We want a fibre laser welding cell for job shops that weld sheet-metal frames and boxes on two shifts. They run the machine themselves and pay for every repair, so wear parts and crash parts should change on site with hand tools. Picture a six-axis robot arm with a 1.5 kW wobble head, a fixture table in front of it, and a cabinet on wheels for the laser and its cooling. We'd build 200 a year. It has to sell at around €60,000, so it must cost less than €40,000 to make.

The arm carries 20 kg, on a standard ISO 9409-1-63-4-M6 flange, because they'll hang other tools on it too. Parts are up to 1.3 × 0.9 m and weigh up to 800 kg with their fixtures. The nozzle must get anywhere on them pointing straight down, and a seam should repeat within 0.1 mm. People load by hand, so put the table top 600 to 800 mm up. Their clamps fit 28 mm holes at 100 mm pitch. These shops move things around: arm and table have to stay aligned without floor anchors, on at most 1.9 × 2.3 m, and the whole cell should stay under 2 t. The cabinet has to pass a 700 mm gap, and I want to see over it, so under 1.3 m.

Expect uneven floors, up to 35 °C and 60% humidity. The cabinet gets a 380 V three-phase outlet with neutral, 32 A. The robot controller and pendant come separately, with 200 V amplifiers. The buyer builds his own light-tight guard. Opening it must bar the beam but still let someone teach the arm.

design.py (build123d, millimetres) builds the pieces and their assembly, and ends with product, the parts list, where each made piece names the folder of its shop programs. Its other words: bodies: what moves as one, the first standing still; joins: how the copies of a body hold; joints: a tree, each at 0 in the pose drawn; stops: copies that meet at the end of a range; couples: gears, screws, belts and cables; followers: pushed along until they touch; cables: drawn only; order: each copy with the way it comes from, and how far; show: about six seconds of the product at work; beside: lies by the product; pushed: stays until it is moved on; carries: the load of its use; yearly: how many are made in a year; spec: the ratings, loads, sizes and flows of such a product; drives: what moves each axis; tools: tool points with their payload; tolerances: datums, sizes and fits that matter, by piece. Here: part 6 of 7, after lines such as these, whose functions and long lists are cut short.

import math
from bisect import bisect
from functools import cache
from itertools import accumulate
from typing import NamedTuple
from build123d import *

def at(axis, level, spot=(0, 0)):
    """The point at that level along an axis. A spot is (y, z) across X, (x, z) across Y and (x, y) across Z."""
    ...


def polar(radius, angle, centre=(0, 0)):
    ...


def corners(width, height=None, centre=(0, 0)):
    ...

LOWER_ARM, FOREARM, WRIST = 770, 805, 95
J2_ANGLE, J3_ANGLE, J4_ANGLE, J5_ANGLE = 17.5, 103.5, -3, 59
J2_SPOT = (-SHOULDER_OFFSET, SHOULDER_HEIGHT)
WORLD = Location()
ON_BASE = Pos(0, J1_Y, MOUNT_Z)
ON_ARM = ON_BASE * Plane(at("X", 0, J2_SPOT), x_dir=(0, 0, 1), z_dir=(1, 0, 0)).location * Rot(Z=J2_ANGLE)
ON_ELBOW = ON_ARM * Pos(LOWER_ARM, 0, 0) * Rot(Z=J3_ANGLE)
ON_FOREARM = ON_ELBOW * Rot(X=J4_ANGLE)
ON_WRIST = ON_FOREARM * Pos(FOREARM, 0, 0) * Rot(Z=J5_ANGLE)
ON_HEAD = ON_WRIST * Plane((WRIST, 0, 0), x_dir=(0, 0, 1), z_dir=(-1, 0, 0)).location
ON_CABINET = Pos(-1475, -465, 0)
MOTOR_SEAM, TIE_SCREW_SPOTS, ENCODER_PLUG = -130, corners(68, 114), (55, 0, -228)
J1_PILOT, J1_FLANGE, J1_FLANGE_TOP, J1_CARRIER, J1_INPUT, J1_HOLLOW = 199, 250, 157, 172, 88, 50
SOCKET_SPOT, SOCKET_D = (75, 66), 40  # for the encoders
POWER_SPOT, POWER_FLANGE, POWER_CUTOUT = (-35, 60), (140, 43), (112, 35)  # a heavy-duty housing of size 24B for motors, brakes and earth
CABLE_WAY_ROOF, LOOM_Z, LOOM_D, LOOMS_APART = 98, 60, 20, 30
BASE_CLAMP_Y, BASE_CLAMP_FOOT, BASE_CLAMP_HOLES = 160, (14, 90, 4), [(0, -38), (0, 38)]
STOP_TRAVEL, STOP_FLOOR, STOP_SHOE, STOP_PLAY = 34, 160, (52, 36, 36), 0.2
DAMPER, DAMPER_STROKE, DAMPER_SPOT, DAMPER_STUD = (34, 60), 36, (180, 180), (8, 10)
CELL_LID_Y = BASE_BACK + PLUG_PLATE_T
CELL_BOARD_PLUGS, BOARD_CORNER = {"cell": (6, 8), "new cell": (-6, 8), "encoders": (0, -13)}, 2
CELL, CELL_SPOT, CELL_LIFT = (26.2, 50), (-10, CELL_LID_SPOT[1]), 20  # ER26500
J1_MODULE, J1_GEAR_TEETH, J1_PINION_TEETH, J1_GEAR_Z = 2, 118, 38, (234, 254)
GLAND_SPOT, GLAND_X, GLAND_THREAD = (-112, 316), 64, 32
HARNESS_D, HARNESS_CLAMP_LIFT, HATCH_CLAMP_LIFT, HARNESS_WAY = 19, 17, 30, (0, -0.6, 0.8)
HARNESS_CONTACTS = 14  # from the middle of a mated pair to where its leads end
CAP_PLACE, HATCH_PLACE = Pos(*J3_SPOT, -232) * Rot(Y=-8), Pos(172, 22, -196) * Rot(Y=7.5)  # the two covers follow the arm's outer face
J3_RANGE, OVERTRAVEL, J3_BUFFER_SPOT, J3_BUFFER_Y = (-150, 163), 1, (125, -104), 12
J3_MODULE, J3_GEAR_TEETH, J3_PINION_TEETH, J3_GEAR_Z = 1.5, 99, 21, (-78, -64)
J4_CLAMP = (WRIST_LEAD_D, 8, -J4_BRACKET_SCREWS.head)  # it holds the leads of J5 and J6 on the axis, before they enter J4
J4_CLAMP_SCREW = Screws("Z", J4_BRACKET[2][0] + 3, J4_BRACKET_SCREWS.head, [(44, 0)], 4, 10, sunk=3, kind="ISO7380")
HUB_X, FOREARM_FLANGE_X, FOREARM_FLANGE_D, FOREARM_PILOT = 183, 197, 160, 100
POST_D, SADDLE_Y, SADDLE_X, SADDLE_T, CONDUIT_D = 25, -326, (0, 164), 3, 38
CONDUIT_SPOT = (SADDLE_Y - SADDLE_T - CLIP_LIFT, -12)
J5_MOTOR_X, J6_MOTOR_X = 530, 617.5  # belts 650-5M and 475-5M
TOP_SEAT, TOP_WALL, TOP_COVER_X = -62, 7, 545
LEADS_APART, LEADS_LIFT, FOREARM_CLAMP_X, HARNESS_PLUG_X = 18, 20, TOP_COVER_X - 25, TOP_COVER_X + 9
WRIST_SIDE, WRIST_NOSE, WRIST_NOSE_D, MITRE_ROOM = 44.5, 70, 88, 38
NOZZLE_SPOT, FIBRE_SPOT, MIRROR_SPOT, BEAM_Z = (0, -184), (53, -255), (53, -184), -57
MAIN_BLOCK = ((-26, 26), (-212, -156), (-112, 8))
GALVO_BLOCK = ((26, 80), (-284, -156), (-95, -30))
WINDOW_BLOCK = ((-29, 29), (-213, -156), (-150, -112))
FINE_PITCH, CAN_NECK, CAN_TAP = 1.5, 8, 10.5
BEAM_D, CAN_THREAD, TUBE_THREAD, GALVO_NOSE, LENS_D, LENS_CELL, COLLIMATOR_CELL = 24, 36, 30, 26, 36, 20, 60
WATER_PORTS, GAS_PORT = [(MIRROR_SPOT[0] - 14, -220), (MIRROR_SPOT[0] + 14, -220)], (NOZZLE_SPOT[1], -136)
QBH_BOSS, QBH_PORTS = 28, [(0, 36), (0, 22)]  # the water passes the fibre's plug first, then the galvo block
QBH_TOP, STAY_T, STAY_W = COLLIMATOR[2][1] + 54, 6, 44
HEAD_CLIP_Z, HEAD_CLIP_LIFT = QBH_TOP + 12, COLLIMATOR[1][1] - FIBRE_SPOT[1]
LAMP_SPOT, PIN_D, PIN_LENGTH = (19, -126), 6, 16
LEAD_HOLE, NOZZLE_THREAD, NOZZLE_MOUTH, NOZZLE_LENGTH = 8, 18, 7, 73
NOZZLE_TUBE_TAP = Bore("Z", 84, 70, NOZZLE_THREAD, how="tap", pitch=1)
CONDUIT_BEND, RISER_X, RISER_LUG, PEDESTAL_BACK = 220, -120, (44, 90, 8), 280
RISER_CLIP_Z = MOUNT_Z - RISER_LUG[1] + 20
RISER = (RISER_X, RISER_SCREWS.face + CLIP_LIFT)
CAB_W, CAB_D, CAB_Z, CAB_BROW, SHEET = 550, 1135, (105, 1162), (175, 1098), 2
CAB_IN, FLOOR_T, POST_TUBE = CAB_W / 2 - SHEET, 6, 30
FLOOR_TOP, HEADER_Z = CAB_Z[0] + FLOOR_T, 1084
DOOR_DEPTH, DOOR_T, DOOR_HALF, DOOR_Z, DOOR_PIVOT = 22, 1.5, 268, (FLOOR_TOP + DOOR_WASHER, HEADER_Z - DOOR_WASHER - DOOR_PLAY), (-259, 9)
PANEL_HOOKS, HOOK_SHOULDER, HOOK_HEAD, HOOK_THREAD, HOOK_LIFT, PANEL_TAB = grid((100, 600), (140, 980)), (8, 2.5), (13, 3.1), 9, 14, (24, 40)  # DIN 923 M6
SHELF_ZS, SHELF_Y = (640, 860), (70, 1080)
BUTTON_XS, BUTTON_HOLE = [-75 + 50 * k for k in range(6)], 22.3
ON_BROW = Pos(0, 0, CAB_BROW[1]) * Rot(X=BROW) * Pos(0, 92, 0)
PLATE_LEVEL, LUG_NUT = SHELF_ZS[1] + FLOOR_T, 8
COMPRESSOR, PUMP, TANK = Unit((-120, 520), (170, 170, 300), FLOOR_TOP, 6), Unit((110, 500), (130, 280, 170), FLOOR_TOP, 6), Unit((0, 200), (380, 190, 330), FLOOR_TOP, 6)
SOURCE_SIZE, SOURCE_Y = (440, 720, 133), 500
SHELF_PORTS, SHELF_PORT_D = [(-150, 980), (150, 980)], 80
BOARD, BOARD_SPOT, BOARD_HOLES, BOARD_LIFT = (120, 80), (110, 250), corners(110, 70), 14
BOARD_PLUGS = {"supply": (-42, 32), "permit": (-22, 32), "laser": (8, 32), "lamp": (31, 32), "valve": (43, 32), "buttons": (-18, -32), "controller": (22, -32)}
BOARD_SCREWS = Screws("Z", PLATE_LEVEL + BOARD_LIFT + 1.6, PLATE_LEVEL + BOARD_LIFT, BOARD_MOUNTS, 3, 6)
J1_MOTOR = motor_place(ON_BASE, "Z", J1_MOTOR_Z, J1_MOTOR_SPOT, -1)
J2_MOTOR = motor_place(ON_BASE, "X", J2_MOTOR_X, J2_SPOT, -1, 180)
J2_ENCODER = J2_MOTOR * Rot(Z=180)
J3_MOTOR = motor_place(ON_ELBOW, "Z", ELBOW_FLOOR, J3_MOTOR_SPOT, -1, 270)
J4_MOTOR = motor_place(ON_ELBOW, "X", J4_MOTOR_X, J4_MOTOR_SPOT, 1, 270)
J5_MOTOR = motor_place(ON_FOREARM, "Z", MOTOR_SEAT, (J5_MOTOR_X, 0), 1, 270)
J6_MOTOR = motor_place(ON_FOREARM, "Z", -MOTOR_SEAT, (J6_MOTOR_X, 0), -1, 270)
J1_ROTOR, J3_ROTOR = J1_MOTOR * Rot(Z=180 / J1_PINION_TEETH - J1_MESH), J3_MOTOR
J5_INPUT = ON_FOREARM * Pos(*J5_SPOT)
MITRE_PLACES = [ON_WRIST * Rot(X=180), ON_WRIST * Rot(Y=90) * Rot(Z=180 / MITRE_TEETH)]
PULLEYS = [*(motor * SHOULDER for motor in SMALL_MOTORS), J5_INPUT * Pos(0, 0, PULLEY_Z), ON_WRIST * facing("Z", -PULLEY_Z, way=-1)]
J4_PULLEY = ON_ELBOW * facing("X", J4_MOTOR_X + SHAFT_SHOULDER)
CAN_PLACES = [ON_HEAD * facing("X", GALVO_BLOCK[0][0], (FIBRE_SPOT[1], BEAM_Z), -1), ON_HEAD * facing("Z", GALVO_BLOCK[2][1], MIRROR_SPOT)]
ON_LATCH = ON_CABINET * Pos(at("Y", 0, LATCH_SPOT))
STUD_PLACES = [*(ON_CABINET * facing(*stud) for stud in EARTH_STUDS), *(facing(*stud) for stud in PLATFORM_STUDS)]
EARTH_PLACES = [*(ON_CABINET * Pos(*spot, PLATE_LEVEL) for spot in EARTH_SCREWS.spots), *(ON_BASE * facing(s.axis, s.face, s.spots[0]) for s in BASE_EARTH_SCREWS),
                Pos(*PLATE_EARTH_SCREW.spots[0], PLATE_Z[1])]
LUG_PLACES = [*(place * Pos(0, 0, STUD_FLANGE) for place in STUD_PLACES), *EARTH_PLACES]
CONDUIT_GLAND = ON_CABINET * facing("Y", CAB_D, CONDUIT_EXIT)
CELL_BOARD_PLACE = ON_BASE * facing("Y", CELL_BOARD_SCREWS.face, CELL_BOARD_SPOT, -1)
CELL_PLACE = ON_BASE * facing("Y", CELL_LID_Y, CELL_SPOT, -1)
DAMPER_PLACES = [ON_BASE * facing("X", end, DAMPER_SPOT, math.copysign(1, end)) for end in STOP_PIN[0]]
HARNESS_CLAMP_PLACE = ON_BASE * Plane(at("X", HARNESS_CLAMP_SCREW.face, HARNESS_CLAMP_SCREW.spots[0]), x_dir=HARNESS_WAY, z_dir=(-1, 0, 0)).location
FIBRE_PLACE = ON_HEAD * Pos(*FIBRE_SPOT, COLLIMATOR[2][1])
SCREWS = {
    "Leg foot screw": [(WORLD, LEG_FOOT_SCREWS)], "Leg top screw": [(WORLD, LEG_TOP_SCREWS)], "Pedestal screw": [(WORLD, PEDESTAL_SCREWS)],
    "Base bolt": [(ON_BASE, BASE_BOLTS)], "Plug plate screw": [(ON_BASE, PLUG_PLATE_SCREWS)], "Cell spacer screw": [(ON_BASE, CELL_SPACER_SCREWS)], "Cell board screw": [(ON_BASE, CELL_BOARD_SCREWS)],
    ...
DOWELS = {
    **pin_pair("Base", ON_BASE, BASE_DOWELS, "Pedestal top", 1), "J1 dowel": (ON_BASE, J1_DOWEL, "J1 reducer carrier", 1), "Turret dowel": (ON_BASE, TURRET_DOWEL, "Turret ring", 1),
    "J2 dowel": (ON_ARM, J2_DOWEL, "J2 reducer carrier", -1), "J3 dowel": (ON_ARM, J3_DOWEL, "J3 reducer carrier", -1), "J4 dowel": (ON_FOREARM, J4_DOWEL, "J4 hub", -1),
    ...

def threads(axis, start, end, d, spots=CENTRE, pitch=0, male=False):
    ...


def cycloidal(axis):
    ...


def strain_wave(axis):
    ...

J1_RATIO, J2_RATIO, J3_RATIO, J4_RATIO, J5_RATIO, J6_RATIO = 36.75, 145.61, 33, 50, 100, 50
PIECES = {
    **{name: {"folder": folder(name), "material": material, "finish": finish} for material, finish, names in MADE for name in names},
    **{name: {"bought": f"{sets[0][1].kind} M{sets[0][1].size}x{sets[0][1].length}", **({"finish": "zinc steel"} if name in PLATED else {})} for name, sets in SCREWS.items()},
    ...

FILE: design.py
for name, planned in {
    "Galvo block": threads("Z", GALVO_BLOCK[2][1], GALVO_BLOCK[2][1] - CAN_TAP, CAN_THREAD, [MIRROR_SPOT], FINE_PITCH) + threads("X", GALVO_BLOCK[0][0], GALVO_BLOCK[0][0] + CAN_TAP, CAN_THREAD, [(FIBRE_SPOT[1], BEAM_Z)], FINE_PITCH),
    "Galvo can": threads("Z", -CAN_NECK, -3, CAN_THREAD, pitch=FINE_PITCH, male=True),
    "Main block": threads("Z", MAIN_BLOCK[2][1], MAIN_BLOCK[2][1] - 14, TUBE_THREAD, [NOZZLE_SPOT], FINE_PITCH),
    "Camera tube": threads("Z", -12, -3, TUBE_THREAD, pitch=FINE_PITCH, male=True),
    "Window block": threads("Z", WINDOW_BLOCK[2][0], WINDOW_BLOCK[2][0] + 10, TUBE_THREAD, [NOZZLE_SPOT], FINE_PITCH),
    "Nozzle tube": threads("Z", -8, -3, TUBE_THREAD, pitch=FINE_PITCH, male=True) + threads("Z", NOZZLE_TUBE_TAP.mouth, NOZZLE_TUBE_TAP.floor, NOZZLE_THREAD, pitch=1),
    "Nozzle": threads("Z", -10, -2, NOZZLE_THREAD, pitch=1, male=True),
}.items():
    PIECES[name]["threads"] = planned


def copies(*names):
    """A name stands for its one copy or its whole set of screws or dowels; (name, 1, 2) for those copies."""
    out = []
    for name in names:
        if isinstance(name, str):
            name = all_of(name, sum(len(s.spots) for _, s in SCREWS[name]) if name in SCREWS else len(DOWELS[name][1].spots) if name in DOWELS else 1)
        out += [f"{name[0]}-{k}" for k in name[1:]]
    return out


def all_of(name, count):
    return (name, *range(1, count + 1))


def motor(prefix, k):
    return [(f"{prefix} {part}", k) for part in ("stator", "brake", "encoder", *(["power plug"] if prefix == "Large" else []))]


def point(frame, p=(0, 0, 0)):
    return [round(v, 3) for v in (frame * Pos(*p)).position]


def way(frame, d=(0, 0, 1)):
    return [round(v, 6) for v in ((frame * Pos(*d)).position - frame.position).normalized()]


X, Y, Z = (1, 0, 0), (0, 1, 0), (0, 0, 1)
BACK_X, BACK_Y, BACK_Z = (-1, 0, 0), (0, -1, 0), (0, 0, -1)
pulley = lambda k: [("Pulley", k), ("Pulley washer", k), ("Pulley screw", k)]
HEAD = ["Tool pin", "Bracket top", "Bracket front", "Bracket web", "Main block", "Galvo block", "Galvo lid", "Collimator block", "Window block", "Window drawer", "Protective window", ("Galvo can", 1, 2),
        ("Galvo scanner", 1, 2), "Collimating lens", "Focusing lens", ("Lens O-ring", 1, 2), "Window O-ring", "Fold mirror", "Fibre socket", "Conduit stay", "Head clip", "Stay screw", "Head clip screw",
        "Camera tube", "Camera", "Nozzle tube", "Nozzle", all_of("Hose fitting", 5), "Water plug", "Seam lamp", "Lamp nut",
        "Bracket screw", "Head screw", "Galvo block screw", "Collimator screw", "Window block screw", "Galvo lid screw", "Fold mirror screw", "Drawer screw", "Galvo block dowel", "Collimator dowel", "Window block dowel",
        "Galvo block diamond pin", "Collimator diamond pin", "Window block diamond pin"]
EARTH_STACK = ("Earth lug", "Earth lock washer", "Earth nut")
BODIES = {
    "ground": copies("Base plate"),
    "turret": copies("J1 reducer carrier", "Turret ring", "Stop lug", "Turret O-ring", "J1 cable sleeve", "Turret", *motor("Large", 1), *motor("Large", 2), "Encoder guard", "Guard screw", "J2 reducer case", "J2 O-ring",
                     "Gland plate", "Cable gland", "Cable arm", "Cable cover", ("Buffer", 1, 2), "J1 carrier screw", "Lug screw", "Turret screw", "J1 motor screw", "J2 case screw", "J2 motor screw", "Gland plate screw",
                     "Cable arm screw", "Cable cover screw", "J2 buffer screw", "J1 carrier O-ring", ("Large motor O-ring", 1, 2), ("Grease plug", 3, 4, 5, 6),
                     "J1 dowel", "Turret dowel", "Lug dowel", "Cable arm dowel", "Harness clamp", "Harness clamp screw", "Chamber cover", "Chamber cover screw", "Scribe plate", "Scribe plate screw"),
    "stop pin": copies("Stop pin", ("Stop damper", 1, 2)),
    "J1 input": copies("J1 reducer input", "J1 gear", "J1 lip seal", "J1 gear screw"),
    "J1 rotor": copies("Large rotor", "J1 pinion", "J1 pinion washer", "J1 pinion screw"),
    "J2 rotor": copies(("Large rotor", 2), "J2 reducer input"),
    "lower arm": copies("Lower arm", "J2 reducer carrier", "J3 reducer carrier", "Shoulder plate", "Hatch", "Arm cap", "J2 carrier screw", "J3 carrier screw", "Shoulder plate screw", "Hatch screw", "Arm cap screw",
                        all_of("J2 carrier washer", 10), all_of("J3 carrier washer", 8), "J2 dowel", "J3 dowel", "Hatch clamp", "Hatch clamp screw"),
    "elbow": copies("Elbow", "J3 reducer case", "J3 O-ring", "Cable sleeve", *motor("J3", 1), *motor("Small", 1), "J3 motor O-ring", "Elbow cover", "J4 motor bracket", "J4 shim", "J4 belt", "J4 reducer case", "Post foot", "Conduit post", "Saddle",
                    ("Conduit clip", 1, 2), ("Buffer", 3, 4), ("Grease plug", 2, 7), "J4 O-ring", "J4 end O-ring", "J4 clamp", "J4 clamp screw",
                    ("J3 grease plug", 1, 2), "J3 case screw", "J3 motor screw", "J3 buffer screw", "J4 case screw", "J4 bracket screw", "J4 motor screw", "Elbow cover screw", "Post screw", "Clip screw"),
    "J3 input": copies("J3 reducer input", "J3 gear", "J3 lip seal", "J3 gear screw"),
    "J3 rotor": copies("J3 rotor", "J3 pinion", "J3 pinion washer", "J3 pinion screw"),
    "J4 input": copies("J4 wave generator", "J4 pulley", "J4 key", "J4 set screw"),
    "J4 rotor": copies("Small rotor", *pulley(1)),
    "forearm": copies("Forearm", "J4 reducer output", "J4 hub", ("Cable sleeve", 2), ("Side cover", 1, 2), ("Motor plate", 1, 2), *motor("Small", 2), *motor("Small", 3), "J5 belt", "J6 belt", "J5 reducer case",
                      "Fork bearing outer ring", "J4 hub screw", "Forearm screw", "J5 case screw", "J5 motor screw", "J6 motor screw", "J5 plate screw", "J6 plate screw", "Side cover screw",
                      "J4 dowel", "Forearm dowel", ("Harness plug", 1, 2), "Top cover", "Forearm clamp", "Plug clip", "Top cover screw", "Forearm clamp screw"),
    "J5 input": copies("J5 wave generator", *pulley(4)),
    "J5 rotor": copies(("Small rotor", 2), *pulley(2)),
    "J6 rotor": copies(("Small rotor", 3), *pulley(3)),
    "wrist": copies("Wrist", "J5 reducer output", "Trunnion", "Fork bearing inner ring", ("Mitre bearing outer ring", 1, 2), "J6 reducer case", "J5 output screw", "Trunnion screw", "J6 case screw", "J5 dowel",
                    "Mitre lip seal", ("Wrist grease plug", 1, 2)),
    "mitre shaft": copies("Mitre shaft", "Mitre spacer", "Pulley spacer", "Key", ("Mitre bearing inner ring", 1, 2), "Mitre gear", "Mitre set screw", *pulley(5)),
    "J6 input": copies("J6 wave generator", ("Mitre gear", 2), ("Mitre set screw", 2)),
    "head": copies("J6 reducer output", "Tool flange", "Flange screw", "J6 dowel", *HEAD),
    "door": copies("Door", "Latch body", ("Panel nut", 7), *((name, 6) for name in ("Earth stud", *EARTH_STACK))),
    "latch": copies("Latch handle", "Latch cam", "Cam washer", "Cam screw"),
}


def hinge(name, on, moves, frame, spot=(0, 0, 0), axis=Z, **more):
    return {"name": name, "type": "hinge", "on": on, "moves": moves, "at": point(frame, spot), "axis": way(frame, axis), **more}


def travel(low, high, drawn):
    return [low - drawn, high - drawn]


DOOR_OPEN = round(2 * math.degrees(math.atan2(CAB_IN + DOOR_PIVOT[0], DOOR_PIVOT[1])), 1)
# The ranges are the bare arm's, and the stop of J1 and the buffers of J2 and J3 meet a degree or two beyond them; in the cell the controller narrows them to clear table, cabinet, head and conduit
JOINTS = [
    hinge("J1", "ground", "turret", ON_BASE, (0, 0, J1_FLANGE_TOP), range=[-180, 180]),
    hinge("J2", "turret", "lower arm", ON_ARM, (0, 0, -70), range=travel(-105, 155, J2_ANGLE)),
    hinge("J3", "lower arm", "elbow", ON_ELBOW, (0, 0, -116), range=travel(*J3_RANGE, J3_ANGLE)),
    hinge("J4", "elbow", "forearm", ON_ELBOW, (155, 0, 0), X, range=travel(-270, 270, J4_ANGLE)),
    hinge("J5", "forearm", "wrist", ON_WRIST, range=travel(-145, 145, J5_ANGLE)),
    hinge("J6", "wrist", "head", ON_WRIST, (WRIST_NOSE, 0, 0), X, range=[-360, 360]),
    hinge("J1 input", "turret", "J1 input", ON_BASE, (0, 0, J1_FLANGE_TOP)),
    hinge("J1 rotor", "turret", "J1 rotor", J1_MOTOR, axis=BACK_Z),
    hinge("J2 rotor", "turret", "J2 rotor", J2_MOTOR, axis=BACK_Z),
    hinge("J3 input", "elbow", "J3 input", ON_ELBOW, (0, 0, -116)),
    hinge("J3 rotor", "elbow", "J3 rotor", J3_MOTOR, axis=BACK_Z),
    hinge("J4 input", "elbow", "J4 input", ON_ELBOW, (128, 0, 0), X),
    hinge("J4 rotor", "elbow", "J4 rotor", J4_MOTOR),
    hinge("J5 input", "forearm", "J5 input", J5_INPUT, (0, 0, 59)),
    hinge("J5 rotor", "forearm", "J5 rotor", J5_MOTOR),
    hinge("J6 input", "wrist", "J6 input", ON_WRIST, (48, 0, 0), X),
    hinge("mitre shaft", "wrist", "mitre shaft", ON_WRIST, (0, 0, -48), BACK_Z),
    hinge("J6 rotor", "forearm", "J6 rotor", J6_MOTOR),
    {"name": "J1 stop", "type": "slide", "on": "ground", "moves": "stop pin", "at": point(ON_BASE, (0, *DAMPER_SPOT)), "axis": X, "range": [-STOP_TRAVEL, STOP_TRAVEL], "lifts_off": True},
    hinge("door", "ground", "door", ON_CABINET, (*DOOR_PIVOT, 600), BACK_Z, range=[0, DOOR_OPEN], after={"latch": 90}),
    hinge("latch", "door", "latch", ON_LATCH, axis=Y, range=[0, 90], holds_by=copies("Latch handle", "Latch body")),
]
J1_STAGE, J3_STAGE = J1_GEAR_TEETH / J1_PINION_TEETH, J3_GEAR_TEETH / J3_PINION_TEETH
COUPLES = [
    {"follows": "J1 input", "drive": "J1", "ratio": -J1_RATIO, "between": copies("J1 reducer input", "J1 reducer carrier"), "unit": True},
    {"follows": "J1 rotor", "drive": "J1 input", "ratio": -J1_STAGE, "between": copies("J1 pinion", "J1 gear")},
    {"follows": "J2 rotor", "drive": "J2", "ratio": J2_RATIO, "between": copies("J2 reducer input", "J2 reducer carrier"), "unit": True},
    {"follows": "J3 input", "drive": "J3", "ratio": -J3_RATIO, "between": copies("J3 reducer input", "J3 reducer carrier"), "unit": True},
    {"follows": "J3 rotor", "drive": "J3 input", "ratio": -J3_STAGE, "between": copies("J3 pinion", "J3 gear")},
    {"follows": "J4 input", "drive": "J4", "ratio": -J4_RATIO, "between": copies("J4 wave generator", "J4 reducer output"), "unit": True},
    {"follows": "J4 rotor", "drive": "J4 input", "between": copies("Pulley", "J4 pulley"), "belt": "J4 belt-1"},
    {"follows": "J5 input", "drive": "J5", "ratio": -J5_RATIO, "between": copies("J5 wave generator", "J5 reducer output"), "unit": True},
    {"follows": "J5 rotor", "drive": "J5 input", "between": copies(("Pulley", 2, 4)), "belt": "J5 belt-1"},
    {"follows": "J6 input", "drive": "J6", "ratio": -J6_RATIO, "between": copies("J6 wave generator", "J6 reducer output"), "unit": True},
    {"follows": "mitre shaft", "drive": "J6 input", "ratio": -1, "between": copies(("Mitre gear", 1, 2))},
    {"follows": "J6 rotor", "drive": "mitre shaft", "between": copies(("Pulley", 3, 5)), "belt": "J6 belt-1"},  # it also turns by J5's angle, which the controller adds
]


def drive(joint, prefix, k, rated, peak, speed, **more):
    return {"joint": joint, "by": copies((f"{prefix} stator", k), (f"{prefix} rotor", k)), "rated": rated, "peak": peak, "speed": speed, "brake": True, **more}


# Rated torque: the motor's times the ratio at 80% efficiency, or the reducer's rating where that is lower. Peak torque is the reducer's, and at J4 the motor's.
# At full speed the motors turn 3600, 5000, 5400, 5300, 6000 and 5100 times a minute
DRIVES = [drive("J1", "Large", 1, 870, 2450, 190), drive("J2", "Large", 2, 1110, 3060, 205), drive("J3", "J3", 1, 395, 1000, 210),
          drive("J4", "Small", 1, 81, 240, 400), drive("J5", "Small", 2, 52, 107, 360), drive("J6", "Small", 3, 33, 73, 610, **{"with": "J5"})]


def joined(how, *pairs):
    return [[*copies(a, b), how] for a, b in pairs]


JOINS = [  # the welds are MAG fillets; the bracket's are TIG, and the earth studs are stud-welded
    *joined("weld", *(("Table top", (name, k)) for name, count in (("Long apron", 2), ("Short apron", 2), ("Long rib", 2), ("Cross rib", 4)) for k in range(1, count + 1)),
            *((("Leg pad", k), ("Long apron", 1 + (k > 2))) for k in range(1, 5)), *((("Leg plug", k), ("Leg", (k + 1) // 2)) for k in range(1, 9)),
            *((plate, (name, k)) for plate in ("Pedestal foot", "Pedestal top") for name in ("Column front", "Column side") for k in (1, 2)),
            ("Pedestal top", "Riser lug"), ("Post foot", "Conduit post"), ("Conduit post", "Saddle"), ("Bracket top", "Bracket front"), ("Bracket top", "Bracket web"), ("Bracket front", "Bracket web"),
            *(("Cabinet floor", (name, k)) for name in ("Front post", "Rear post", "Cabinet wall") for k in (1, 2)), *(("Door header", ("Front post", k)) for k in (1, 2)),
            *((("Cabinet wall", k), other) for k in (1, 2) for other in (("Shelf", 1), ("Shelf", 2), "Cabinet top", "Cabinet lid")), ("Cabinet top", "Cabinet lid"),
            *((("Side panel", k), ("Panel rim", k)) for k in (1, 2)), *((("Side panel", 1 + (k > 6)), ("Panel stud", k)) for k in range(1, 13)),
            *((("Earth stud", k), sheet) for k, sheet in enumerate([("Cabinet wall", 1), ("Cabinet wall", 2), ("Cabinet wall", 2), ("Side panel", 1), ("Side panel", 2), "Door", "Cabinet back",
                                                                  ("Column front", 2), ("Column front", 1), ("Long apron", 2)], 1))),
    *([pin, *copies(piece), "press"] for name, (_, _, piece, _) in DOWELS.items() for pin in copies(name)),
    *joined("clamp", ("Cell", "Cell clip"), *((("Harness plug", k), "Plug clip") for k in (1, 2))),
    *joined("press", ("J1 cable sleeve", "Turret"), ("Cable sleeve", "Elbow"), (("Cable sleeve", 2), "J4 hub"), ("J1 lip seal", "J1 gear"), ("J3 lip seal", "J3 gear"), ("Mitre lip seal", "Trunnion"), ("Tool pin", "Tool flange"),
            ("Fork bearing outer ring", "Forearm"), ("Fork bearing inner ring", "Trunnion"), *((("Mitre bearing outer ring", k), "Trunnion") for k in (1, 2))),
    *joined("snap", ("Conduit grommet", "Base plate"), *((("Shelf bush", k), ("Shelf", (k + 1) // 2)) for k in range(1, 5))),
    *joined("stake", *((("Rivet nut", k), ("Rear post", 1 + (k > 3))) for k in range(1, 7)), *((("Rivet nut", k), ("Shelf", 2)) for k in range(7, 11))),
]


def put(names, frame=WORLD, side=Z, distance=100):
    return {"put": copies(*names), "from": way(frame, side), "travel": distance}


def lead_in(names, frame, *moves):
    """By several straight moves, listed from its place outward."""
    return {"put": copies(*names), "path": [[round(v * math.hypot(*move), 3) for v in way(frame, move)] for move in moves]}


def first(*names):
    return {"put": copies(*names)}


def drive_in(name, distance=0, only=None):
    """One step for each set of these screws, each along its own axis."""
    steps, count = [], 0
    for k, (frame, s) in enumerate(SCREWS[name], 1):
        if only in (None, k):
            steps.append(put([(name, *range(count + 1, count + len(s.spots) + 1))], frame, at(s.axis, s.out), distance or s.length + s.sunk + 5))
        count += len(s.spots)
    return steps


def press_in(name):
    frame, pins, _, out = DOWELS[name]
    return put([name], frame, at(pins.axis, out), pins.length)


def group(name, steps, frame=WORLD, side=Z, distance=100):
    """Built aside, then brought in as one."""
    return [{"group": name, "steps": steps}, {"put": ["@" + name], "from": way(frame, side), "travel": distance}]


def wound(name):  # an endless belt is looped over its pulleys, then tensioned
    return {"put": copies(name), "in_place": "wound"}


def servo(prefix, k):
    return first(*motor(prefix, k), (f"{prefix} rotor", k))


def fix_pulley(k):
    return [put([("Pulley washer", k)], PULLEYS[k - 1], Z, 15), *drive_in("Pulley screw", 25, k)]


def fit_belt(axis, *ks):
    """Both pulleys go onto their shafts with the belt round them; then the motor is drawn back in its slots."""
    return [*group(f"{axis} belt", [first(("Pulley", *ks)), wound(f"{axis} belt")], PULLEYS[ks[0] - 1], Z, 20), *(step for k in ks for step in fix_pulley(k)), *drive_in(f"{axis} plate screw", 30)]


def fit_lug(k):
    return [put([(name, k)], STUD_PLACES[k - 1], Z, 15) for name in EARTH_STACK]


def fit_stud(k):
    return put([("Earth stud", k)], STUD_PLACES[k - 1], Z, 25)


def earth_base(k):
    return [*(put([name], EARTH_PLACES[k + 1], Z, 100) for name in (("Earth lug", 12 + k), ("Earth lock washer", 12 + k), ("Earth washer", 2 + k))), *drive_in("Base earth screw", 100, k)]


def hang_panel(k, side):
    """Last of all, when the chiller has been piped through the wall's cut-out."""
    inward, name = (-side, 0, 0), f"side panel {k}"
    steps = [first(("Side panel", k)), put([("Panel rim", k), ("Panel stud", *range(6 * k - 5, 6 * k + 1))], side=inward, distance=20), fit_stud(k + 3), *fit_lug(k + 3),
             put([("Panel hook", *range(4 * k - 3, 4 * k + 1))], side=inward, distance=15)]
    return [{"group": name, "steps": steps}, {"put": ["@" + name], "path": [[0, 0, HOOK_LIFT], [20 * side, 0, 0]]}, *drive_in("Panel screw", only=k)]


def geared_motor(axis, prefix, place):
    return [servo(prefix, 1), put([f"{prefix} motor O-ring"], place, Z, 40), put([f"{axis} pinion"], place, Z, 40), put([f"{axis} pinion washer"], place, Z, 25), *drive_in(f"{axis} pinion screw", 40)]


PLATFORM_ORDER = [
    first("Base plate"), *earth_base(3), put(["Conduit grommet"], distance=30),
    *(step for k in range(1, 10) for step in group(f"foot {k}", [first(("Levelling foot", k)), put([("Foot nut", k)], distance=40)], side=BACK_Z, distance=30)),
    *group("pedestal", [first("Pedestal foot"), put([("Column side", 1, 2)], distance=20), put([("Column front", 1)], side=BACK_Y, distance=20), put([("Column front", 2)], side=Y, distance=20), put(["Pedestal top"], distance=20),
                        put(["Riser lug"], side=Y, distance=10), fit_stud(8), fit_stud(9), put([("Conduit clip", 3)], side=Y, distance=10), *drive_in("Riser clip screw")]),
    *drive_in("Pedestal screw"), *fit_lug(8), *fit_lug(9), press_in("Base dowel"), press_in("Base diamond pin"),
    *(step for k in range(1, 5) for step in group(f"leg {k}", [first(("Leg", k)), put([("Leg plug", 2 * k - 1)], side=BACK_Z, distance=40), put([("Leg plug", 2 * k)], distance=40)], distance=20)),
    *drive_in("Leg foot screw"),
    *group("table", [first("Table top"), put([("Long rib", 1, 2)], side=BACK_Z), put([all_of("Cross rib", 4)], side=BACK_Z, distance=120), put([("Short apron", 1, 2)], side=BACK_Z, distance=120),
                     put([("Long apron", 1, 2)], side=BACK_Z, distance=190), put([all_of("Leg pad", 4)], side=BACK_Z, distance=30), fit_stud(10), *fit_lug(10)]),
    *drive_in("Leg top screw", 240),
]
ELBOW_ORDER = [
    first("Elbow"), put([("Grease plug", 2)], ON_ELBOW, Z, 15), put([("Grease plug", 7)], ON_ELBOW, Y, 15), put([("Buffer", 3)], ON_ELBOW, Y, 12), put([("Buffer", 4)], ON_ELBOW, BACK_Y, 12), *drive_in("J3 buffer screw", 30),
    put(["Cable sleeve"], ON_ELBOW, Z, 290),
    *group("J3 reducer", [first(*cycloidal("J3")), press_in("J3 dowel"), put(["J3 O-ring"], ON_ELBOW, Z, 25), put(["J3 gear"], ON_ELBOW, Z, 15), *drive_in("J3 gear screw"), put(["J3 lip seal"], ON_ELBOW, Z, 15)], ON_ELBOW, BACK_Z, 110),
    *drive_in("J3 case screw"), put([("J3 grease plug", 1, 2)], ON_ELBOW, Z, 170),
    *group("J3 motor", geared_motor("J3", "J3", J3_ROTOR), ON_ELBOW, Z, 210), *drive_in("J3 motor screw", 180),
    put(["J4 shim"], ON_ELBOW, Z, 170), *group("J4 motor", [servo("Small", 1), put(["J4 motor bracket"], J4_MOTOR, Z, 60), *drive_in("J4 motor screw", 130), put(["Pulley"], J4_MOTOR, Z, 20), *fix_pulley(1),
                                                                     put(["J4 clamp"], ON_ELBOW, BACK_X, 30), *drive_in("J4 clamp screw")], ON_ELBOW, Z, 170), wound("J4 belt"),
    *group("J4 reducer", [first(*strain_wave("J4")), put(["J4 O-ring"], ON_ELBOW, BACK_X, 30), put(["J4 end O-ring"], ON_ELBOW, BACK_X, 10),
                          put(["J4 key"], ON_ELBOW, Z, 6), put(["J4 pulley"], ON_ELBOW, BACK_X, 35), put(["J4 set screw"], J4_PULLEY, X, 12)], ON_ELBOW, X, 110), *drive_in("J4 case screw", 40),
    *drive_in("J4 bracket screw", 170),
    *group("J4 hub", [first("J4 hub"), press_in("J4 dowel"), press_in("Forearm dowel"), put([("Cable sleeve", 2)], ON_ELBOW, X, 130)], ON_ELBOW, X, 130), *drive_in("J4 hub screw"),
    put(["Elbow cover"], ON_ELBOW, Z, 30), *drive_in("Elbow cover screw"),
]
FOREARM_ORDER = [
    first("Forearm"), *group("wrist", [first("Wrist"), press_in("J5 dowel"), put(["Wrist grease plug"], ON_WRIST, Y, 12), put([("Wrist grease plug", 2)], ON_WRIST, BACK_Y, 12)], ON_FOREARM, X, 170),
    put(strain_wave("J5"), ON_FOREARM, Z, 40), *drive_in("J5 case screw"), *drive_in("J5 output screw", 110),
    *group("trunnion", [first("Trunnion"), put(["Fork bearing outer ring", "Fork bearing inner ring"], ON_WRIST, Z, 30), put(["Mitre bearing outer ring", "Mitre bearing inner ring"], ON_WRIST, Z, 18),
                        put(["Mitre shaft"], ON_WRIST, Z, 50), put(["Mitre spacer"], ON_WRIST, BACK_Z, 40), put([("Mitre bearing outer ring", 2), ("Mitre bearing inner ring", 2)], ON_WRIST, BACK_Z, 20),
                        put(["Mitre lip seal"], ON_WRIST, Z, 30), put(["Mitre gear"], ON_WRIST, Z, 25), put(["Mitre set screw"], MITRE_PLACES[0], X, 12), put(["Pulley spacer"], ON_WRIST, BACK_Z, 15), put(["Key"], ON_WRIST, X, 6)], ON_WRIST, BACK_Z, 60),
    *drive_in("Trunnion screw", 45),
    *group("J6 reducer", [first(*strain_wave("J6")), put([("Mitre gear", 2)], ON_WRIST, BACK_X, 25), put([("Mitre set screw", 2)], MITRE_PLACES[1], X, 12)], ON_WRIST, X, 70), *drive_in("J6 case screw"),
    *group("tool flange", [first("Tool flange"), put(["Tool pin"], ON_WRIST, X, 15), press_in("J6 dowel")], ON_WRIST, X, 15), *drive_in("Flange screw", 30),
    *(step for k, axis, place in ((2, "J5", J5_MOTOR), (3, "J6", J6_MOTOR)) for step in (
        *group(f"{axis} motor", [servo("Small", k), put([("Motor plate", k - 1)], place, Z, 30), *drive_in(f"{axis} motor screw", 130)], place, Z, 140), *fit_belt(axis, k, k + 2))),
    *group("top cover", [first("Top cover"), put(["Forearm clamp"], ON_FOREARM, Y, 10), *group("plug clip", [first("Plug clip"), put([("Harness plug", 1, 2)], ON_FOREARM, X, 35)], ON_FOREARM, Y, 10),
                         *drive_in("Forearm clamp screw")], ON_FOREARM, BACK_Y, 40), *drive_in("Top cover screw"),
    put(["Side cover"], ON_FOREARM, Z, 25), put([("Side cover", 2)], ON_FOREARM, BACK_Z, 25), *drive_in("Side cover screw"),
]

HEAD_ORDER = [
    first("Main block"), press_in("Galvo block dowel"), press_in("Galvo block diamond pin"), press_in("Window block dowel"), press_in("Window block diamond pin"),
    put(["Fold mirror"], ON_HEAD, BACK_X, 50), *drive_in("Fold mirror screw"), put([("Lens O-ring", 2)], ON_HEAD, BACK_Z, 25), put(["Focusing lens"], ON_HEAD, BACK_Z, 25), put(["Window block"], ON_HEAD, BACK_Z, 10), *drive_in("Window block screw"),
    *group("drawer", [first("Window drawer"), put(["Protective window"], ON_HEAD, Z, 12), put(["Window O-ring"], ON_HEAD, Z, 12)], ON_HEAD, BACK_Y, 55), *drive_in("Drawer screw"),
    put(["Nozzle tube"], ON_HEAD, BACK_Z, 15), put(["Nozzle"], ON_HEAD, BACK_Z, 15), put(["Camera"], ON_HEAD, Z, 25), put(["Camera tube"], ON_HEAD, Z, 125),
    put(["Galvo block"], ON_HEAD, X, 10), *drive_in("Galvo block screw"), press_in("Collimator dowel"), press_in("Collimator diamond pin"),
    *group("collimator", [first("Collimator block"), put(["Lens O-ring"], ON_HEAD, BACK_Z, 65), put(["Collimating lens"], ON_HEAD, BACK_Z, 65)], ON_HEAD, Z, 20), *drive_in("Collimator screw"), put(["Fibre socket"], ON_HEAD, Z, 15),
    *group("conduit stay", [first("Conduit stay"), put(["Head clip"], ON_HEAD, BACK_Y, 10), *drive_in("Head clip screw")], ON_HEAD, Z, 130), *drive_in("Stay screw"),
    *(put([(name, k)], CAN_PLACES[k - 1], Z, 80) for k in (1, 2) for name in ("Galvo scanner", "Galvo can")),
    put(["Galvo lid"], ON_HEAD, BACK_Y, 10), *drive_in("Galvo lid screw"), put([("Hose fitting", 1, 2)], ON_HEAD, BACK_Z, 10), put([("Hose fitting", 3)], ON_HEAD, BACK_X, 10), put(["Water plug", ("Hose fitting", 4, 5)], ON_HEAD, X, 10),
    *group("bracket", [first("Bracket top"), put(["Bracket front"], ON_HEAD, BACK_Z, 10), put(["Bracket web"], ON_HEAD, BACK_Z, 110)], ON_HEAD, Y, 15), *drive_in("Head screw"),
]
ARM_ORDER = [
    *group("base", [first("Base"), put(["Base clamp"], side=BACK_Z, distance=110), *drive_in("Base clamp screw", 120)]),
    put([all_of("Base washer", 4)], distance=10), *drive_in("Base bolt"), put(["Grease plug"], side=BACK_Y, distance=15), put([("Fixture hole plug", 1, 2)], distance=15),
    *earth_base(1), *earth_base(2), *group("stop pin", [first("Stop pin"), *(put([("Stop damper", k)], place, Z, 15) for k, place in enumerate(DAMPER_PLACES, 1))], distance=40),
    *group("plug plate", [first("Plug plate"), put(["Socket", "Power socket"], side=Y, distance=25), put(["Socket nut"], side=BACK_Y, distance=20), *drive_in("Power socket screw", 30)], side=Y, distance=40), *drive_in("Plug plate screw"),
    *group("cell lid", [first("Cell lid"), put([all_of("Cell spacer", 4), "Cell clip"], side=BACK_Y, distance=10), *drive_in("Cell spacer screw"), *drive_in("Cell clip screw"),
                        put(["Cell"], side=X, distance=45), put(["Cell board"], side=BACK_Y, distance=25), *drive_in("Cell board screw")], side=Y, distance=45), *drive_in("Cell lid screw"),
    put(["J1 O-ring"], distance=10), *group("J1 reducer", [first(*cycloidal("J1")), put(["J1 end O-ring"], side=BACK_Z, distance=10)], distance=80), *drive_in("J1 case screw"), put(["J1 carrier O-ring"], distance=45), press_in("J1 dowel"),
    *group("turret ring", [first("Turret ring"), *group("stop lug", [first("Stop lug"), press_in("Lug dowel")], side=BACK_Z, distance=20), *drive_in("Lug screw"), press_in("Turret dowel")], distance=60), *drive_in("J1 carrier screw"),
    put(["Turret O-ring"], distance=15), put(["J1 gear"], distance=15), *drive_in("J1 gear screw", 35), put(["J1 lip seal"], distance=25),
    *group("turret", [first("Turret"), put(["J1 cable sleeve"], side=BACK_Z, distance=60), put([("Grease plug", 3, 4)], distance=350), put([("Grease plug", 5, 6)], side=X, distance=170)], distance=150), *drive_in("Turret screw"),
    *group("J1 motor", [*geared_motor("J1", "Large", J1_ROTOR), put(["Encoder guard"], J1_MOTOR, Y, 60), *drive_in("Guard screw")], distance=60), *drive_in("J1 motor screw", 40),
    put(["Gland plate"], side=X, distance=10), *drive_in("Gland plate screw"), put(["Cable gland"], side=X, distance=15), put(["Chamber cover"], side=X, distance=100), *drive_in("Chamber cover screw", 100), press_in("Cable arm dowel"),
    put(["J2 O-ring"], side=BACK_X, distance=20), put(cycloidal("J2"), side=BACK_X, distance=30), *drive_in("J2 case screw"), press_in("J2 dowel"),
    *group("J2 motor", [servo("Large", 2), put([("Large motor O-ring", 2)], J2_MOTOR, Z, 40)], side=X, distance=110), *drive_in("J2 motor screw", 90),
    put(["Lower arm"], side=BACK_X, distance=90), put([all_of("J2 carrier washer", 10)], side=BACK_X, distance=70), *drive_in("J2 carrier screw", 110), put(["Shoulder plate"], side=BACK_X, distance=15), *drive_in("Shoulder plate screw"),
    *group("hatch", [first("Hatch"), put(["Hatch clamp"], ON_ARM * HATCH_PLACE, Z, 10), *drive_in("Hatch clamp screw")], ON_ARM * HATCH_PLACE, BACK_Z, 55), *drive_in("Hatch screw"),
    *group("cable arm", [first("Cable arm"), put(["Buffer"], side=BACK_Y, distance=12), put([("Buffer", 2)], distance=12), *drive_in("J2 buffer screw", 30),
                         put(["Harness clamp"], side=BACK_X, distance=25), *drive_in("Harness clamp screw"), put(["Scribe plate"], side=BACK_Y, distance=10), *drive_in("Scribe plate screw")], side=BACK_X, distance=70), *drive_in("Cable arm screw", 110),
    put(["Cable cover"], side=BACK_X, distance=10), *drive_in("Cable cover screw"),
    *group("elbow", ELBOW_ORDER, ON_ELBOW, Z, 90), put([all_of("J3 carrier washer", 8)], ON_ELBOW, BACK_Z, 90), *drive_in("J3 carrier screw", 120), put(["Arm cap"], ON_ARM * CAP_PLACE, BACK_Z, 20), *drive_in("Arm cap screw"),
    *group("conduit post", [first("Post foot"), put(["Conduit post"], ON_ELBOW, BACK_Y, 10), put(["Saddle"], ON_ELBOW, BACK_Y, 10)], ON_ELBOW, BACK_Y, 20), *drive_in("Post screw"),
    put([("Conduit clip", 1, 2)], ON_ELBOW, BACK_Y, 70), *drive_in("Clip screw"),
    *group("forearm", FOREARM_ORDER, ON_FOREARM, X, 20),
    *(lead_in([("Forearm screw", *half)], ON_FOREARM, (33, 0, 0), (0, 0, side)) for half, side in ((range(1, 9), 120), (range(9, 17), -120))),
    *group("head", HEAD_ORDER, ON_HEAD, BACK_Z, 15), *drive_in("Bracket screw"), put(["Seam lamp"], ON_HEAD, Z, 25), put(["Lamp nut"], ON_HEAD, BACK_Z, 15),
]
CABINET_ORDER = [
    first("Cabinet floor"), put([("Front post", 1, 2), ("Rear post", 1, 2)], distance=10), put(["Door header"], distance=10), put([("Cabinet wall", 1)], side=X, distance=10), put([("Cabinet wall", 2)], side=BACK_X, distance=10),
    put([("Shelf", 1)], distance=560), put([("Shelf", 2)], distance=340), put(["Cabinet top"], distance=90), put(["Cabinet lid"], distance=40),
    *(lead_in([(name, *ks)], WORLD, (side, 0, 0), (0, CAB_D, 0)) for name in ("Earth stud", *EARTH_STACK) for ks, side in (((1,), -50), ((2, 3), 50))), put([all_of("Rivet nut", 6)], side=Y, distance=15),
    put([("Rivet nut", 7, 8, 9, 10)], distance=15),
    put([all_of(name, 2) for name in ("Castor fork", "Castor wheel", "Braked castor fork", "Braked castor wheel")], side=BACK_Z, distance=30), put([all_of("Castor nut", 4)], distance=25),
    put(["Key switch", "Start button", ("Push button", 1, 2, 3), "Stop button"], ON_BROW, Z, 55), put([all_of("Panel nut", 6)], ON_BROW, BACK_Z, 50),
    put(["Laser source"], side=Y, distance=1050), *drive_in("Source screw"), lead_in([all_of("Shelf bush", 4)], WORLD, (0, 0, 15), (0, CAB_D, 0)),
    *group("electrics", [first("Electric plate"), put(["Control supply", "Galvo driver", "Circuit breaker", "Branch breaker", ("Contactor", 1, 2), ("Safety relay", 1, 2), "Gas valve", "Earth bar", all_of("Board spacer", 4)], distance=10), *drive_in("Electrics screw"),
                         put(["Process board"], distance=10), *drive_in("Board screw"), put([("Earth lug", 11, 12)], distance=10), put([("Earth lock washer", 11, 12)], distance=10), put([("Earth washer", 1, 2)], distance=10),
                         *drive_in("Earth screw")], side=BACK_Y, distance=570),
    lead_in([("Electric plate screw", 1, 2)], WORLD, (0, 0, 25), (0, -200, 0)), lead_in([("Electric plate screw", 3, 4)], WORLD, (0, 0, 25), (0, 700, 0)),
    put(["Water tank"], side=Y, distance=1060), put(["Expansion valve"], side=Y, distance=830), put(["Compressor", "Pump"], side=Y, distance=800), put(["Filter drier", "Bypass valve", "Flow switch", "Water heater"], side=Y, distance=460),
    put(["Condenser"], side=Y, distance=250), *drive_in("Chiller screw"),
    *group("door", [first("Door"), fit_stud(6), *fit_lug(6), put(["Latch body", "Latch handle"], side=BACK_Y, distance=60), put([("Panel nut", 7)], side=Y, distance=60)], side=BACK_Y, distance=70),
    put([("Door washer", 1, 2)], side=BACK_Y, distance=25), put([("Door pivot", 1)], side=BACK_Z, distance=20), lead_in([("Door pivot", 2)], WORLD, (0, 0, -20), (60, 0, 0), (0, CAB_D + 20, 0)),
    lead_in(["Latch cam"], WORLD, (0, 10, 0), (-30, 0, 0), (0, CAB_D, 0)), put(["Cam washer"], side=Y, distance=10), *drive_in("Cam screw"),
    *group("back", [first("Cabinet back"), fit_stud(7), *fit_lug(7), put(["Mains inlet", ("Socket", 2), "Video socket", "Guard socket", "Gas union", "Conduit gland"], side=Y, distance=25),
                    put([("Socket nut", 2, 3), "Video nut", "Guard socket nut", "Union nut", "Conduit nut", "Main switch"], side=BACK_Y, distance=20), put(["Main switch handle"], side=Y, distance=15),
                    *drive_in("Main switch screw")], side=Y, distance=90), *drive_in("Back screw"),
    *hang_panel(1, 1), *hang_panel(2, -1),
]


def stations(body, frame, *rows):
    """Points that a cable passes, each (x, y, z) or ((x, y, z), direction)."""
    return [(body, Vector(point(frame, row[0])), Vector(way(frame, row[1]))) if len(row) == 2 else (body, Vector(point(frame, row)), None) for row in rows]


def aimed(route):
    """Where no direction is given, the cable points from the station before to the next."""
    ways = [(b[1] - a[1]).normalized() for a, b in zip(route, route[1:])]
    return [(body, p, own or (before + after).normalized()) for (body, p, own), before, after in zip(route, ways[:1] + ways, ways + ways[-1:])]


def strand(route, across, up):
    """One lead of a bundle: it keeps its place beside the route, which starts along y."""
    route, side, out = aimed(route), Vector(X), []
    for (_, _, before), (body, p, ahead) in zip(route[:1] + route, route):
        side -= (before + ahead) * (side.dot(ahead) / (1 + before.dot(ahead)))
        out.append((body, p + side * across + side.cross(ahead) * up, ahead))
    return out


def cable(d, route, finish="black rubber"):
    return {"d": d, "finish": finish, "through": [[body, [round(v, 2) for v in p], [round(v, 4) for v in ahead]] for body, p, ahead in aimed(route)]}


def socket_back(spot, x=0, z=0):
    return spot[0] + x, CELL_LID_Y - 16, spot[1] + z


def up_j1(start, x, y):
    """From the back of a socket through the base's clamp into the J1 sleeve."""
    clamped = [((math.copysign(LOOMS_APART / 2, x), BASE_CLAMP_Y + end * BASE_CLAMP_FOOT[0] / 2, LOOM_Z), BACK_Y) for end in (1, -1)]
    return stations("ground", ON_BASE, (start, BACK_Y), *clamped, ((x, y + 48, LOOM_Z), BACK_Y), ((x, y, 108), Z))


WRIST_TRUNK = [
    *up_j1(socket_back(POWER_SPOT, -30), -4, -3),
    *stations("turret", ON_BASE, ((-4, -3, 258), Z), ((-35, -8, 289), (-1, -0.15, 0)), ((-110, -18, 287), BACK_X), ((-194, -18, 287), BACK_X), ((-225, -36, 312), HARNESS_WAY)),
    *stations("turret", HARNESS_CLAMP_PLACE, ((0, 0, HARNESS_CLAMP_LIFT), X)), *stations("turret", ON_BASE, ((-225, -131.5, 440), HARNESS_WAY), ((-194, *J2_SPOT), X)),
    *stations("lower arm", ON_ARM, ((0, 0, -186), Z), ((32, 0, -154), X)), *stations("lower arm", ON_ARM * HATCH_PLACE, ((0, 0, HATCH_CLAMP_LIFT), X)),
    *stations("lower arm", ON_ARM, (340, 30, -170), (560, 2, -189), ((700, 0, -197), X), ((LOWER_ARM - 31, 0, -197), X), ((LOWER_ARM, 0, -166), Z)),
    *stations("elbow", ON_ELBOW, ((0, 0, -42), Z)),
]
TO_GLAND = stations("turret", ON_BASE, ((8, 3, 270), Z), ((0, -38, 312), (-0.2, -1, 0.1)), ((-4, -72, 316), BACK_Y), ((36, *GLAND_SPOT), X), ((GLAND_X + 36, *GLAND_SPOT), X))
SHOULDER_TRUNK, ENCODER_TRUNK = (up_j1(start, 8, 3) + TO_GLAND for start in (socket_back(POWER_SPOT, 20), socket_back(SOCKET_SPOT)))


def under_cover(x, side):
    return (x, TOP_SEAT + LEADS_LIFT, side * LEADS_APART / 2), X


COIL_R, COIL_X, COIL_STEP, COIL_LEAD_IN = 30, 222, 17, 8  # the step is a quarter turn's; the first is longer


def across_j4(side, quarters):
    """From the clamp in the elbow to the clamp under the forearm's cover. The lead lies in a loose coil in the tube, which winds and unwinds: J4's 270 degrees spread over 0.8 m."""
    y, coil = side * J4_CLAMP[1] / 2, []
    for k in range(1, quarters + 1):
        r, angle = min(COIL_R, 4 + 9 * k), 90 * (k + 1 - side)
        ahead = Vector(*polar(9 * (r < COIL_R), angle)) + Vector(*polar(r * math.pi / 2, angle + 90))
        longer = COIL_LEAD_IN * (k == 1)
        coil.append(((COIL_X + k * COIL_STEP - longer, *polar(r, angle)), (COIL_STEP + 2 * longer, ahead.X, ahead.Y)))
    return (stations("elbow", ON_ELBOW, ((J4_CLAMP_SCREW.spots[0][0] - 6, y, 0), X), ((66, y, 0), X))
            + stations("forearm", ON_FOREARM, ((HUB_X + 6, y, 0), X), *coil, under_cover(FOREARM_CLAMP_X - 6, side), under_cover(HARNESS_PLUG_X - HARNESS_CONTACTS, side)))


SEATS, PAIRS = corners(7.6), [(-4.7, -3), (4.7, -3), (-3.3, 4.8), (3.3, 4.8)]
# The harness is made up of thin-walled ETFE robot cores in braided sleeves. From J3 on, a motor's power, brake and screened encoder cores share one sleeve
ARM_CABLES = [
    cable(8, strand(WRIST_TRUNK, *SEATS[0]) + stations("elbow", ON_ELBOW, (-24, 14, 14), ((-45, 56, 56), Y), ((-45, 80, 56), Y))),
    cable(7, strand(WRIST_TRUNK, *SEATS[1]) + stations("elbow", ON_ELBOW, ((-8, -35, 36), Z), ((-8, -35, 59), Z))),
    cable(7, strand(WRIST_TRUNK, *SEATS[3]) + across_j4(-1, 11)),
    cable(7, strand(WRIST_TRUNK, *SEATS[2]) + across_j4(1, 13)),
    cable(7, stations("forearm", ON_FOREARM, under_cover(HARNESS_PLUG_X + HARNESS_CONTACTS, -1), under_cover(582, -1), ((606, -45, 14), (0, -0.15, 1)), ((582, -46, 37), BACK_X), ((516, -39, 35), BACK_X),
                      ((470, -16, 14), (0, 1, -1)), ((J5_MOTOR_X - 39, 0, -10), (1, 0, -0.5)))),  # a service loop each
    cable(7, stations("forearm", ON_FOREARM, under_cover(HARNESS_PLUG_X + HARNESS_CONTACTS, 1), ((604, -37, 9), X), ((638, -38, 9), X), ((665, -12, 9), Y), ((665, 17, 10), Y),
                      ((638, 44, 10), BACK_X), ((611, 44, 10), BACK_X), ((J6_MOTOR_X - 35, 10, 10), BACK_Y))),
    cable(9, strand(SHOULDER_TRUNK, *PAIRS[0]) + stations("turret", ON_BASE, (146, -70, 310), (152, 70, 335), (148, 200, 450), ((98, 226, 531), BACK_X)) + stations("turret", J1_MOTOR, ((0, -82, -215), Z))),
    cable(9, strand(SHOULDER_TRUNK, *PAIRS[1]) + stations("turret", ON_BASE, ((200, -135, 311), (1, -0.2, 0)), ((236, -146, 347), Z)) + stations("turret", J2_MOTOR, ((0, -82, -215), Z))),
    cable(6, strand(ENCODER_TRUNK, *PAIRS[2]) + stations("turret", ON_BASE, (136, -72, 324), (140, 60, 362), (146, 136, 470)) + stations("turret", J1_MOTOR, (ENCODER_PLUG, BACK_X))),
    cable(6, strand(ENCODER_TRUNK, *PAIRS[3]) + stations("turret", ON_BASE, (172, -100, 335), (208, -64, 425)) + stations("turret", J2_ENCODER, (ENCODER_PLUG, BACK_X))),
    cable(6, stations("ground", ON_BASE, (socket_back(SOCKET_SPOT, -10, 8), BACK_Y), ((5, 205, 84), BACK_X), (socket_back(POWER_SPOT, -30, 12), Y))),  # the encoder pairs of J3 to J6
    cable(3, stations("ground", CELL_BOARD_PLACE, ((*CELL_BOARD_PLUGS["encoders"], 8), Z)) + stations("ground", ON_BASE, ((10, 195, 98), (1, 0, -0.2)), (socket_back(SOCKET_SPOT, 0, 14), Y)), "red plastic"),
    cable(2, stations("ground", CELL_PLACE, ((-CELL[1] / 2, 0, CELL_LIFT + 6), BACK_X), ((-CELL[1] / 2 - 14, 4, CELL_LIFT + 16), BACK_X)) + stations("ground", CELL_BOARD_PLACE, ((*CELL_BOARD_PLUGS["cell"], 8), BACK_Z)), "red plastic"),
]
# The conduit is gripped at its gland, at the pedestal, on the elbow's post and at the head; between them it hangs free, on bends of 200 mm or more, and its stations follow the nearest link
GLAND_NOSE, ON_FLOOR = point(CONDUIT_GLAND, (0, 0, 40)), CONDUIT_D / 2
DROP = (GLAND_NOSE[0], GLAND_NOSE[1] + CONDUIT_BEND)
CONDUIT = [
    *stations("ground", CONDUIT_GLAND, ((0, 0, -10), Z), ((0, 0, 40), Z)),
    *stations("ground", WORLD, ((*DROP, GLAND_NOSE[2] - CONDUIT_BEND), BACK_Z), ((*DROP, ON_FLOOR + CONDUIT_BEND), BACK_Z), ((DROP[0] + CONDUIT_BEND, DROP[1], ON_FLOOR), X),
              ((RISER_X - CONDUIT_BEND, RISER[1] - 2 * CONDUIT_BEND, ON_FLOOR), X), ((RISER_X, RISER[1] - CONDUIT_BEND, ON_FLOOR), Y), ((*RISER, ON_FLOOR + CONDUIT_BEND), Z), ((*RISER, RISER_CLIP_Z), Z), ((*RISER, 720), Z)),
    *stations("turret", WORLD, (-101, 1251, 933), (-38, 1116, 1114), (-10, 1092, 1218)), *stations("lower arm", WORLD, (-8, 1115, 1408), (-12, 1141, 1737)), *stations("elbow", WORLD, (-12, 1023, 2054), (-11, 726, 2187)),
    *stations("elbow", ON_ELBOW, *(((x, *CONDUIT_SPOT), X) for x in SADDLE_X)), *stations("elbow", WORLD, (-13, 125, 1894)), *stations("forearm", WORLD, (-5, -120, 1848)), *stations("wrist", WORLD, (15, -262, 1773)),
    *stations("head", WORLD, (34, -320, 1674)), *stations("head", ON_HEAD, ((*FIBRE_SPOT, HEAD_CLIP_Z + 10), BACK_Z), ((*FIBRE_SPOT, QBH_TOP), BACK_Z)),
]


def head_lead(d, start, *rows, finish="light grey plastic"):
    """It leaves the conduit above the clip, and passes outside the stay."""
    x, y = (44 * v / math.hypot(*start) for v in start)
    return cable(d, stations("head", ON_HEAD, ((FIBRE_SPOT[0] + start[0], FIBRE_SPOT[1] + start[1], HEAD_CLIP_Z + 60), (*start, -18)), ((FIBRE_SPOT[0] + x, FIBRE_SPOT[1] + y, HEAD_CLIP_Z + 8), (*start, -160)), *rows), finish)


HEAD_LEADS = [
    head_lead(4, (0, 16), (53, -196, 100), ((*MIRROR_SPOT, 60), BACK_Z), ((*MIRROR_SPOT, 32), BACK_Z)),
    head_lead(4, (-16, 0), (10, -252, 95), (8, -244, -5), ((-58, -240, -23), BACK_X), ((-78, -248, -40), BACK_Z), ((-60, FIBRE_SPOT[1], BEAM_Z), X), ((-36, FIBRE_SPOT[1], BEAM_Z), X)),
    cable(4, stations("head", ON_HEAD, ((43, -243, 215), (-10, 12, -10)), ((*NOZZLE_SPOT, 140), BACK_Z), ((*NOZZLE_SPOT, 108), BACK_Z)), "light grey plastic"),
    head_lead(4, (-6, 15), (33, -206, 95), (24, -150, 30), ((52, -138, -20), BACK_Z), ((36, -132, -38), (-1, 0.4, 0)), ((*LAMP_SPOT, -20), Z)),
    cable(6, stations("head", FIBRE_PLACE, ((16, 0, 126), (1, 0, -1)), ((68, 0, 58), BACK_Z), ((QBH_BOSS + 17, *QBH_PORTS[0]), BACK_X)), "light grey plastic"),
    cable(6, stations("head", FIBRE_PLACE, ((QBH_BOSS + 17, *QBH_PORTS[1]), X), ((64, 0, 0), BACK_Z))
          + stations("head", ON_HEAD, (90, -260, -30), ((87, -262, -112), BACK_Z), ((77, -241, -135), (-0.45, 0.9, 0)), ((*WATER_PORTS[1], -112), Z)), "light grey plastic"),
    head_lead(6, (12, 12), (87, -222, 90), ((86, -204, -110), BACK_Z), ((62, -208, -140), (-1, -0.3, 0)), ((*WATER_PORTS[0], -112), Z)),
    head_lead(6, (-12, 12), (19, -224, 90), (-5, -220, 10), (-52, -212, -55), ((-72, -190, -112), (-0.1, 0.2, -1)), ((-46, *GAS_PORT), X)),
]


def terminal(unit, end, x=0):
    """On a unit's front (-1) or rear (1) shoulder. An end is a point and the way out from it."""
    return (unit.spot[0] + x, unit.spot[1] + end * (unit.size[1] / 2 - 7), unit.level + 0.7 * unit.size[2]), Z


def board_plug(name, x=0):
    return (BOARD_SPOT[0] + BOARD_PLUGS[name][0] + x, BOARD_SPOT[1] + BOARD_PLUGS[name][1], BOARD_SCREWS.head + 8), Z


def button_back(k, x=0):
    return tuple(point(ON_BROW, (BUTTON_XS[k] + x, 0, -48))), tuple(way(ON_BROW, BACK_Z))


def gland_back(spot, x=0, z=0):
    return (spot[0] + x, CAB_D, spot[1] + z), BACK_Y


def inlet(spot, x=0, z=0, depth=16):
    return (spot[0] + x, CAB_D - depth, spot[1] + z), BACK_Y


def lug(k, turn, frame=ON_CABINET):
    """The barrel of a ring terminal, which points that way round its stud."""
    place = frame.inverse() * LUG_PLACES[k - 1] * Rot(Z=turn)
    return tuple(point(place, (5, 0, 2))), tuple(way(place, (1, 0, 0.6)))


def source_back(x, z=70):
    return (x, SOURCE_Y + SOURCE_SIZE[1] / 2, SHELF_ZS[0] + z), Y


def port(shelf, k, x=0, y=0, toward=BACK_Z):
    return (SHELF_PORTS[k][0] + x, SHELF_PORTS[k][1] + y, SHELF_ZS[shelf]), toward


def link(d, start, *rest, finish="grey plastic", frame=ON_CABINET):
    """From one end by the stations between to the other."""
    return cable(d, stations("ground", frame, start, *rest[:-1], (rest[-1][0], tuple(-v for v in rest[-1][1]))), finish)


def arch(d, start, end, top):
    """Between two terminals of the electric plate."""
    (x0, y0, _), (x1, y1, _) = start[0], end[0]
    return link(d, start, (((x0 + x1) / 2, (y0 + y1) / 2, PLATE_LEVEL + top), (x1 - x0, y1 - y0, 0)), end)


def to_rear(start, x, z):
    """Up from a terminal and back over the electric plate."""
    return start, ((x, start[0][1] + 110, z), Y), ((x, 860, z), Y)


def tank_top(x):
    return (x, TANK.spot[1] + 50, FLOOR_TOP + TANK.size[2] - 20), Z


def to_tank(k, x, y, tank_x, z=585):
    """Down through the lower shelf and forward over the chiller."""
    return port(0, k, x, y), ((SHELF_PORTS[k][0] + x, 900, z), BACK_Y), ((tank_x, 380, z - 30), (0, -1, -0.2)), tank_top(tank_x)


def compressor_top(x, y):
    return (COMPRESSOR.spot[0] + x, COMPRESSOR.spot[1] + y, FLOOR_TOP + COMPRESSOR.size[2] - 4), Z
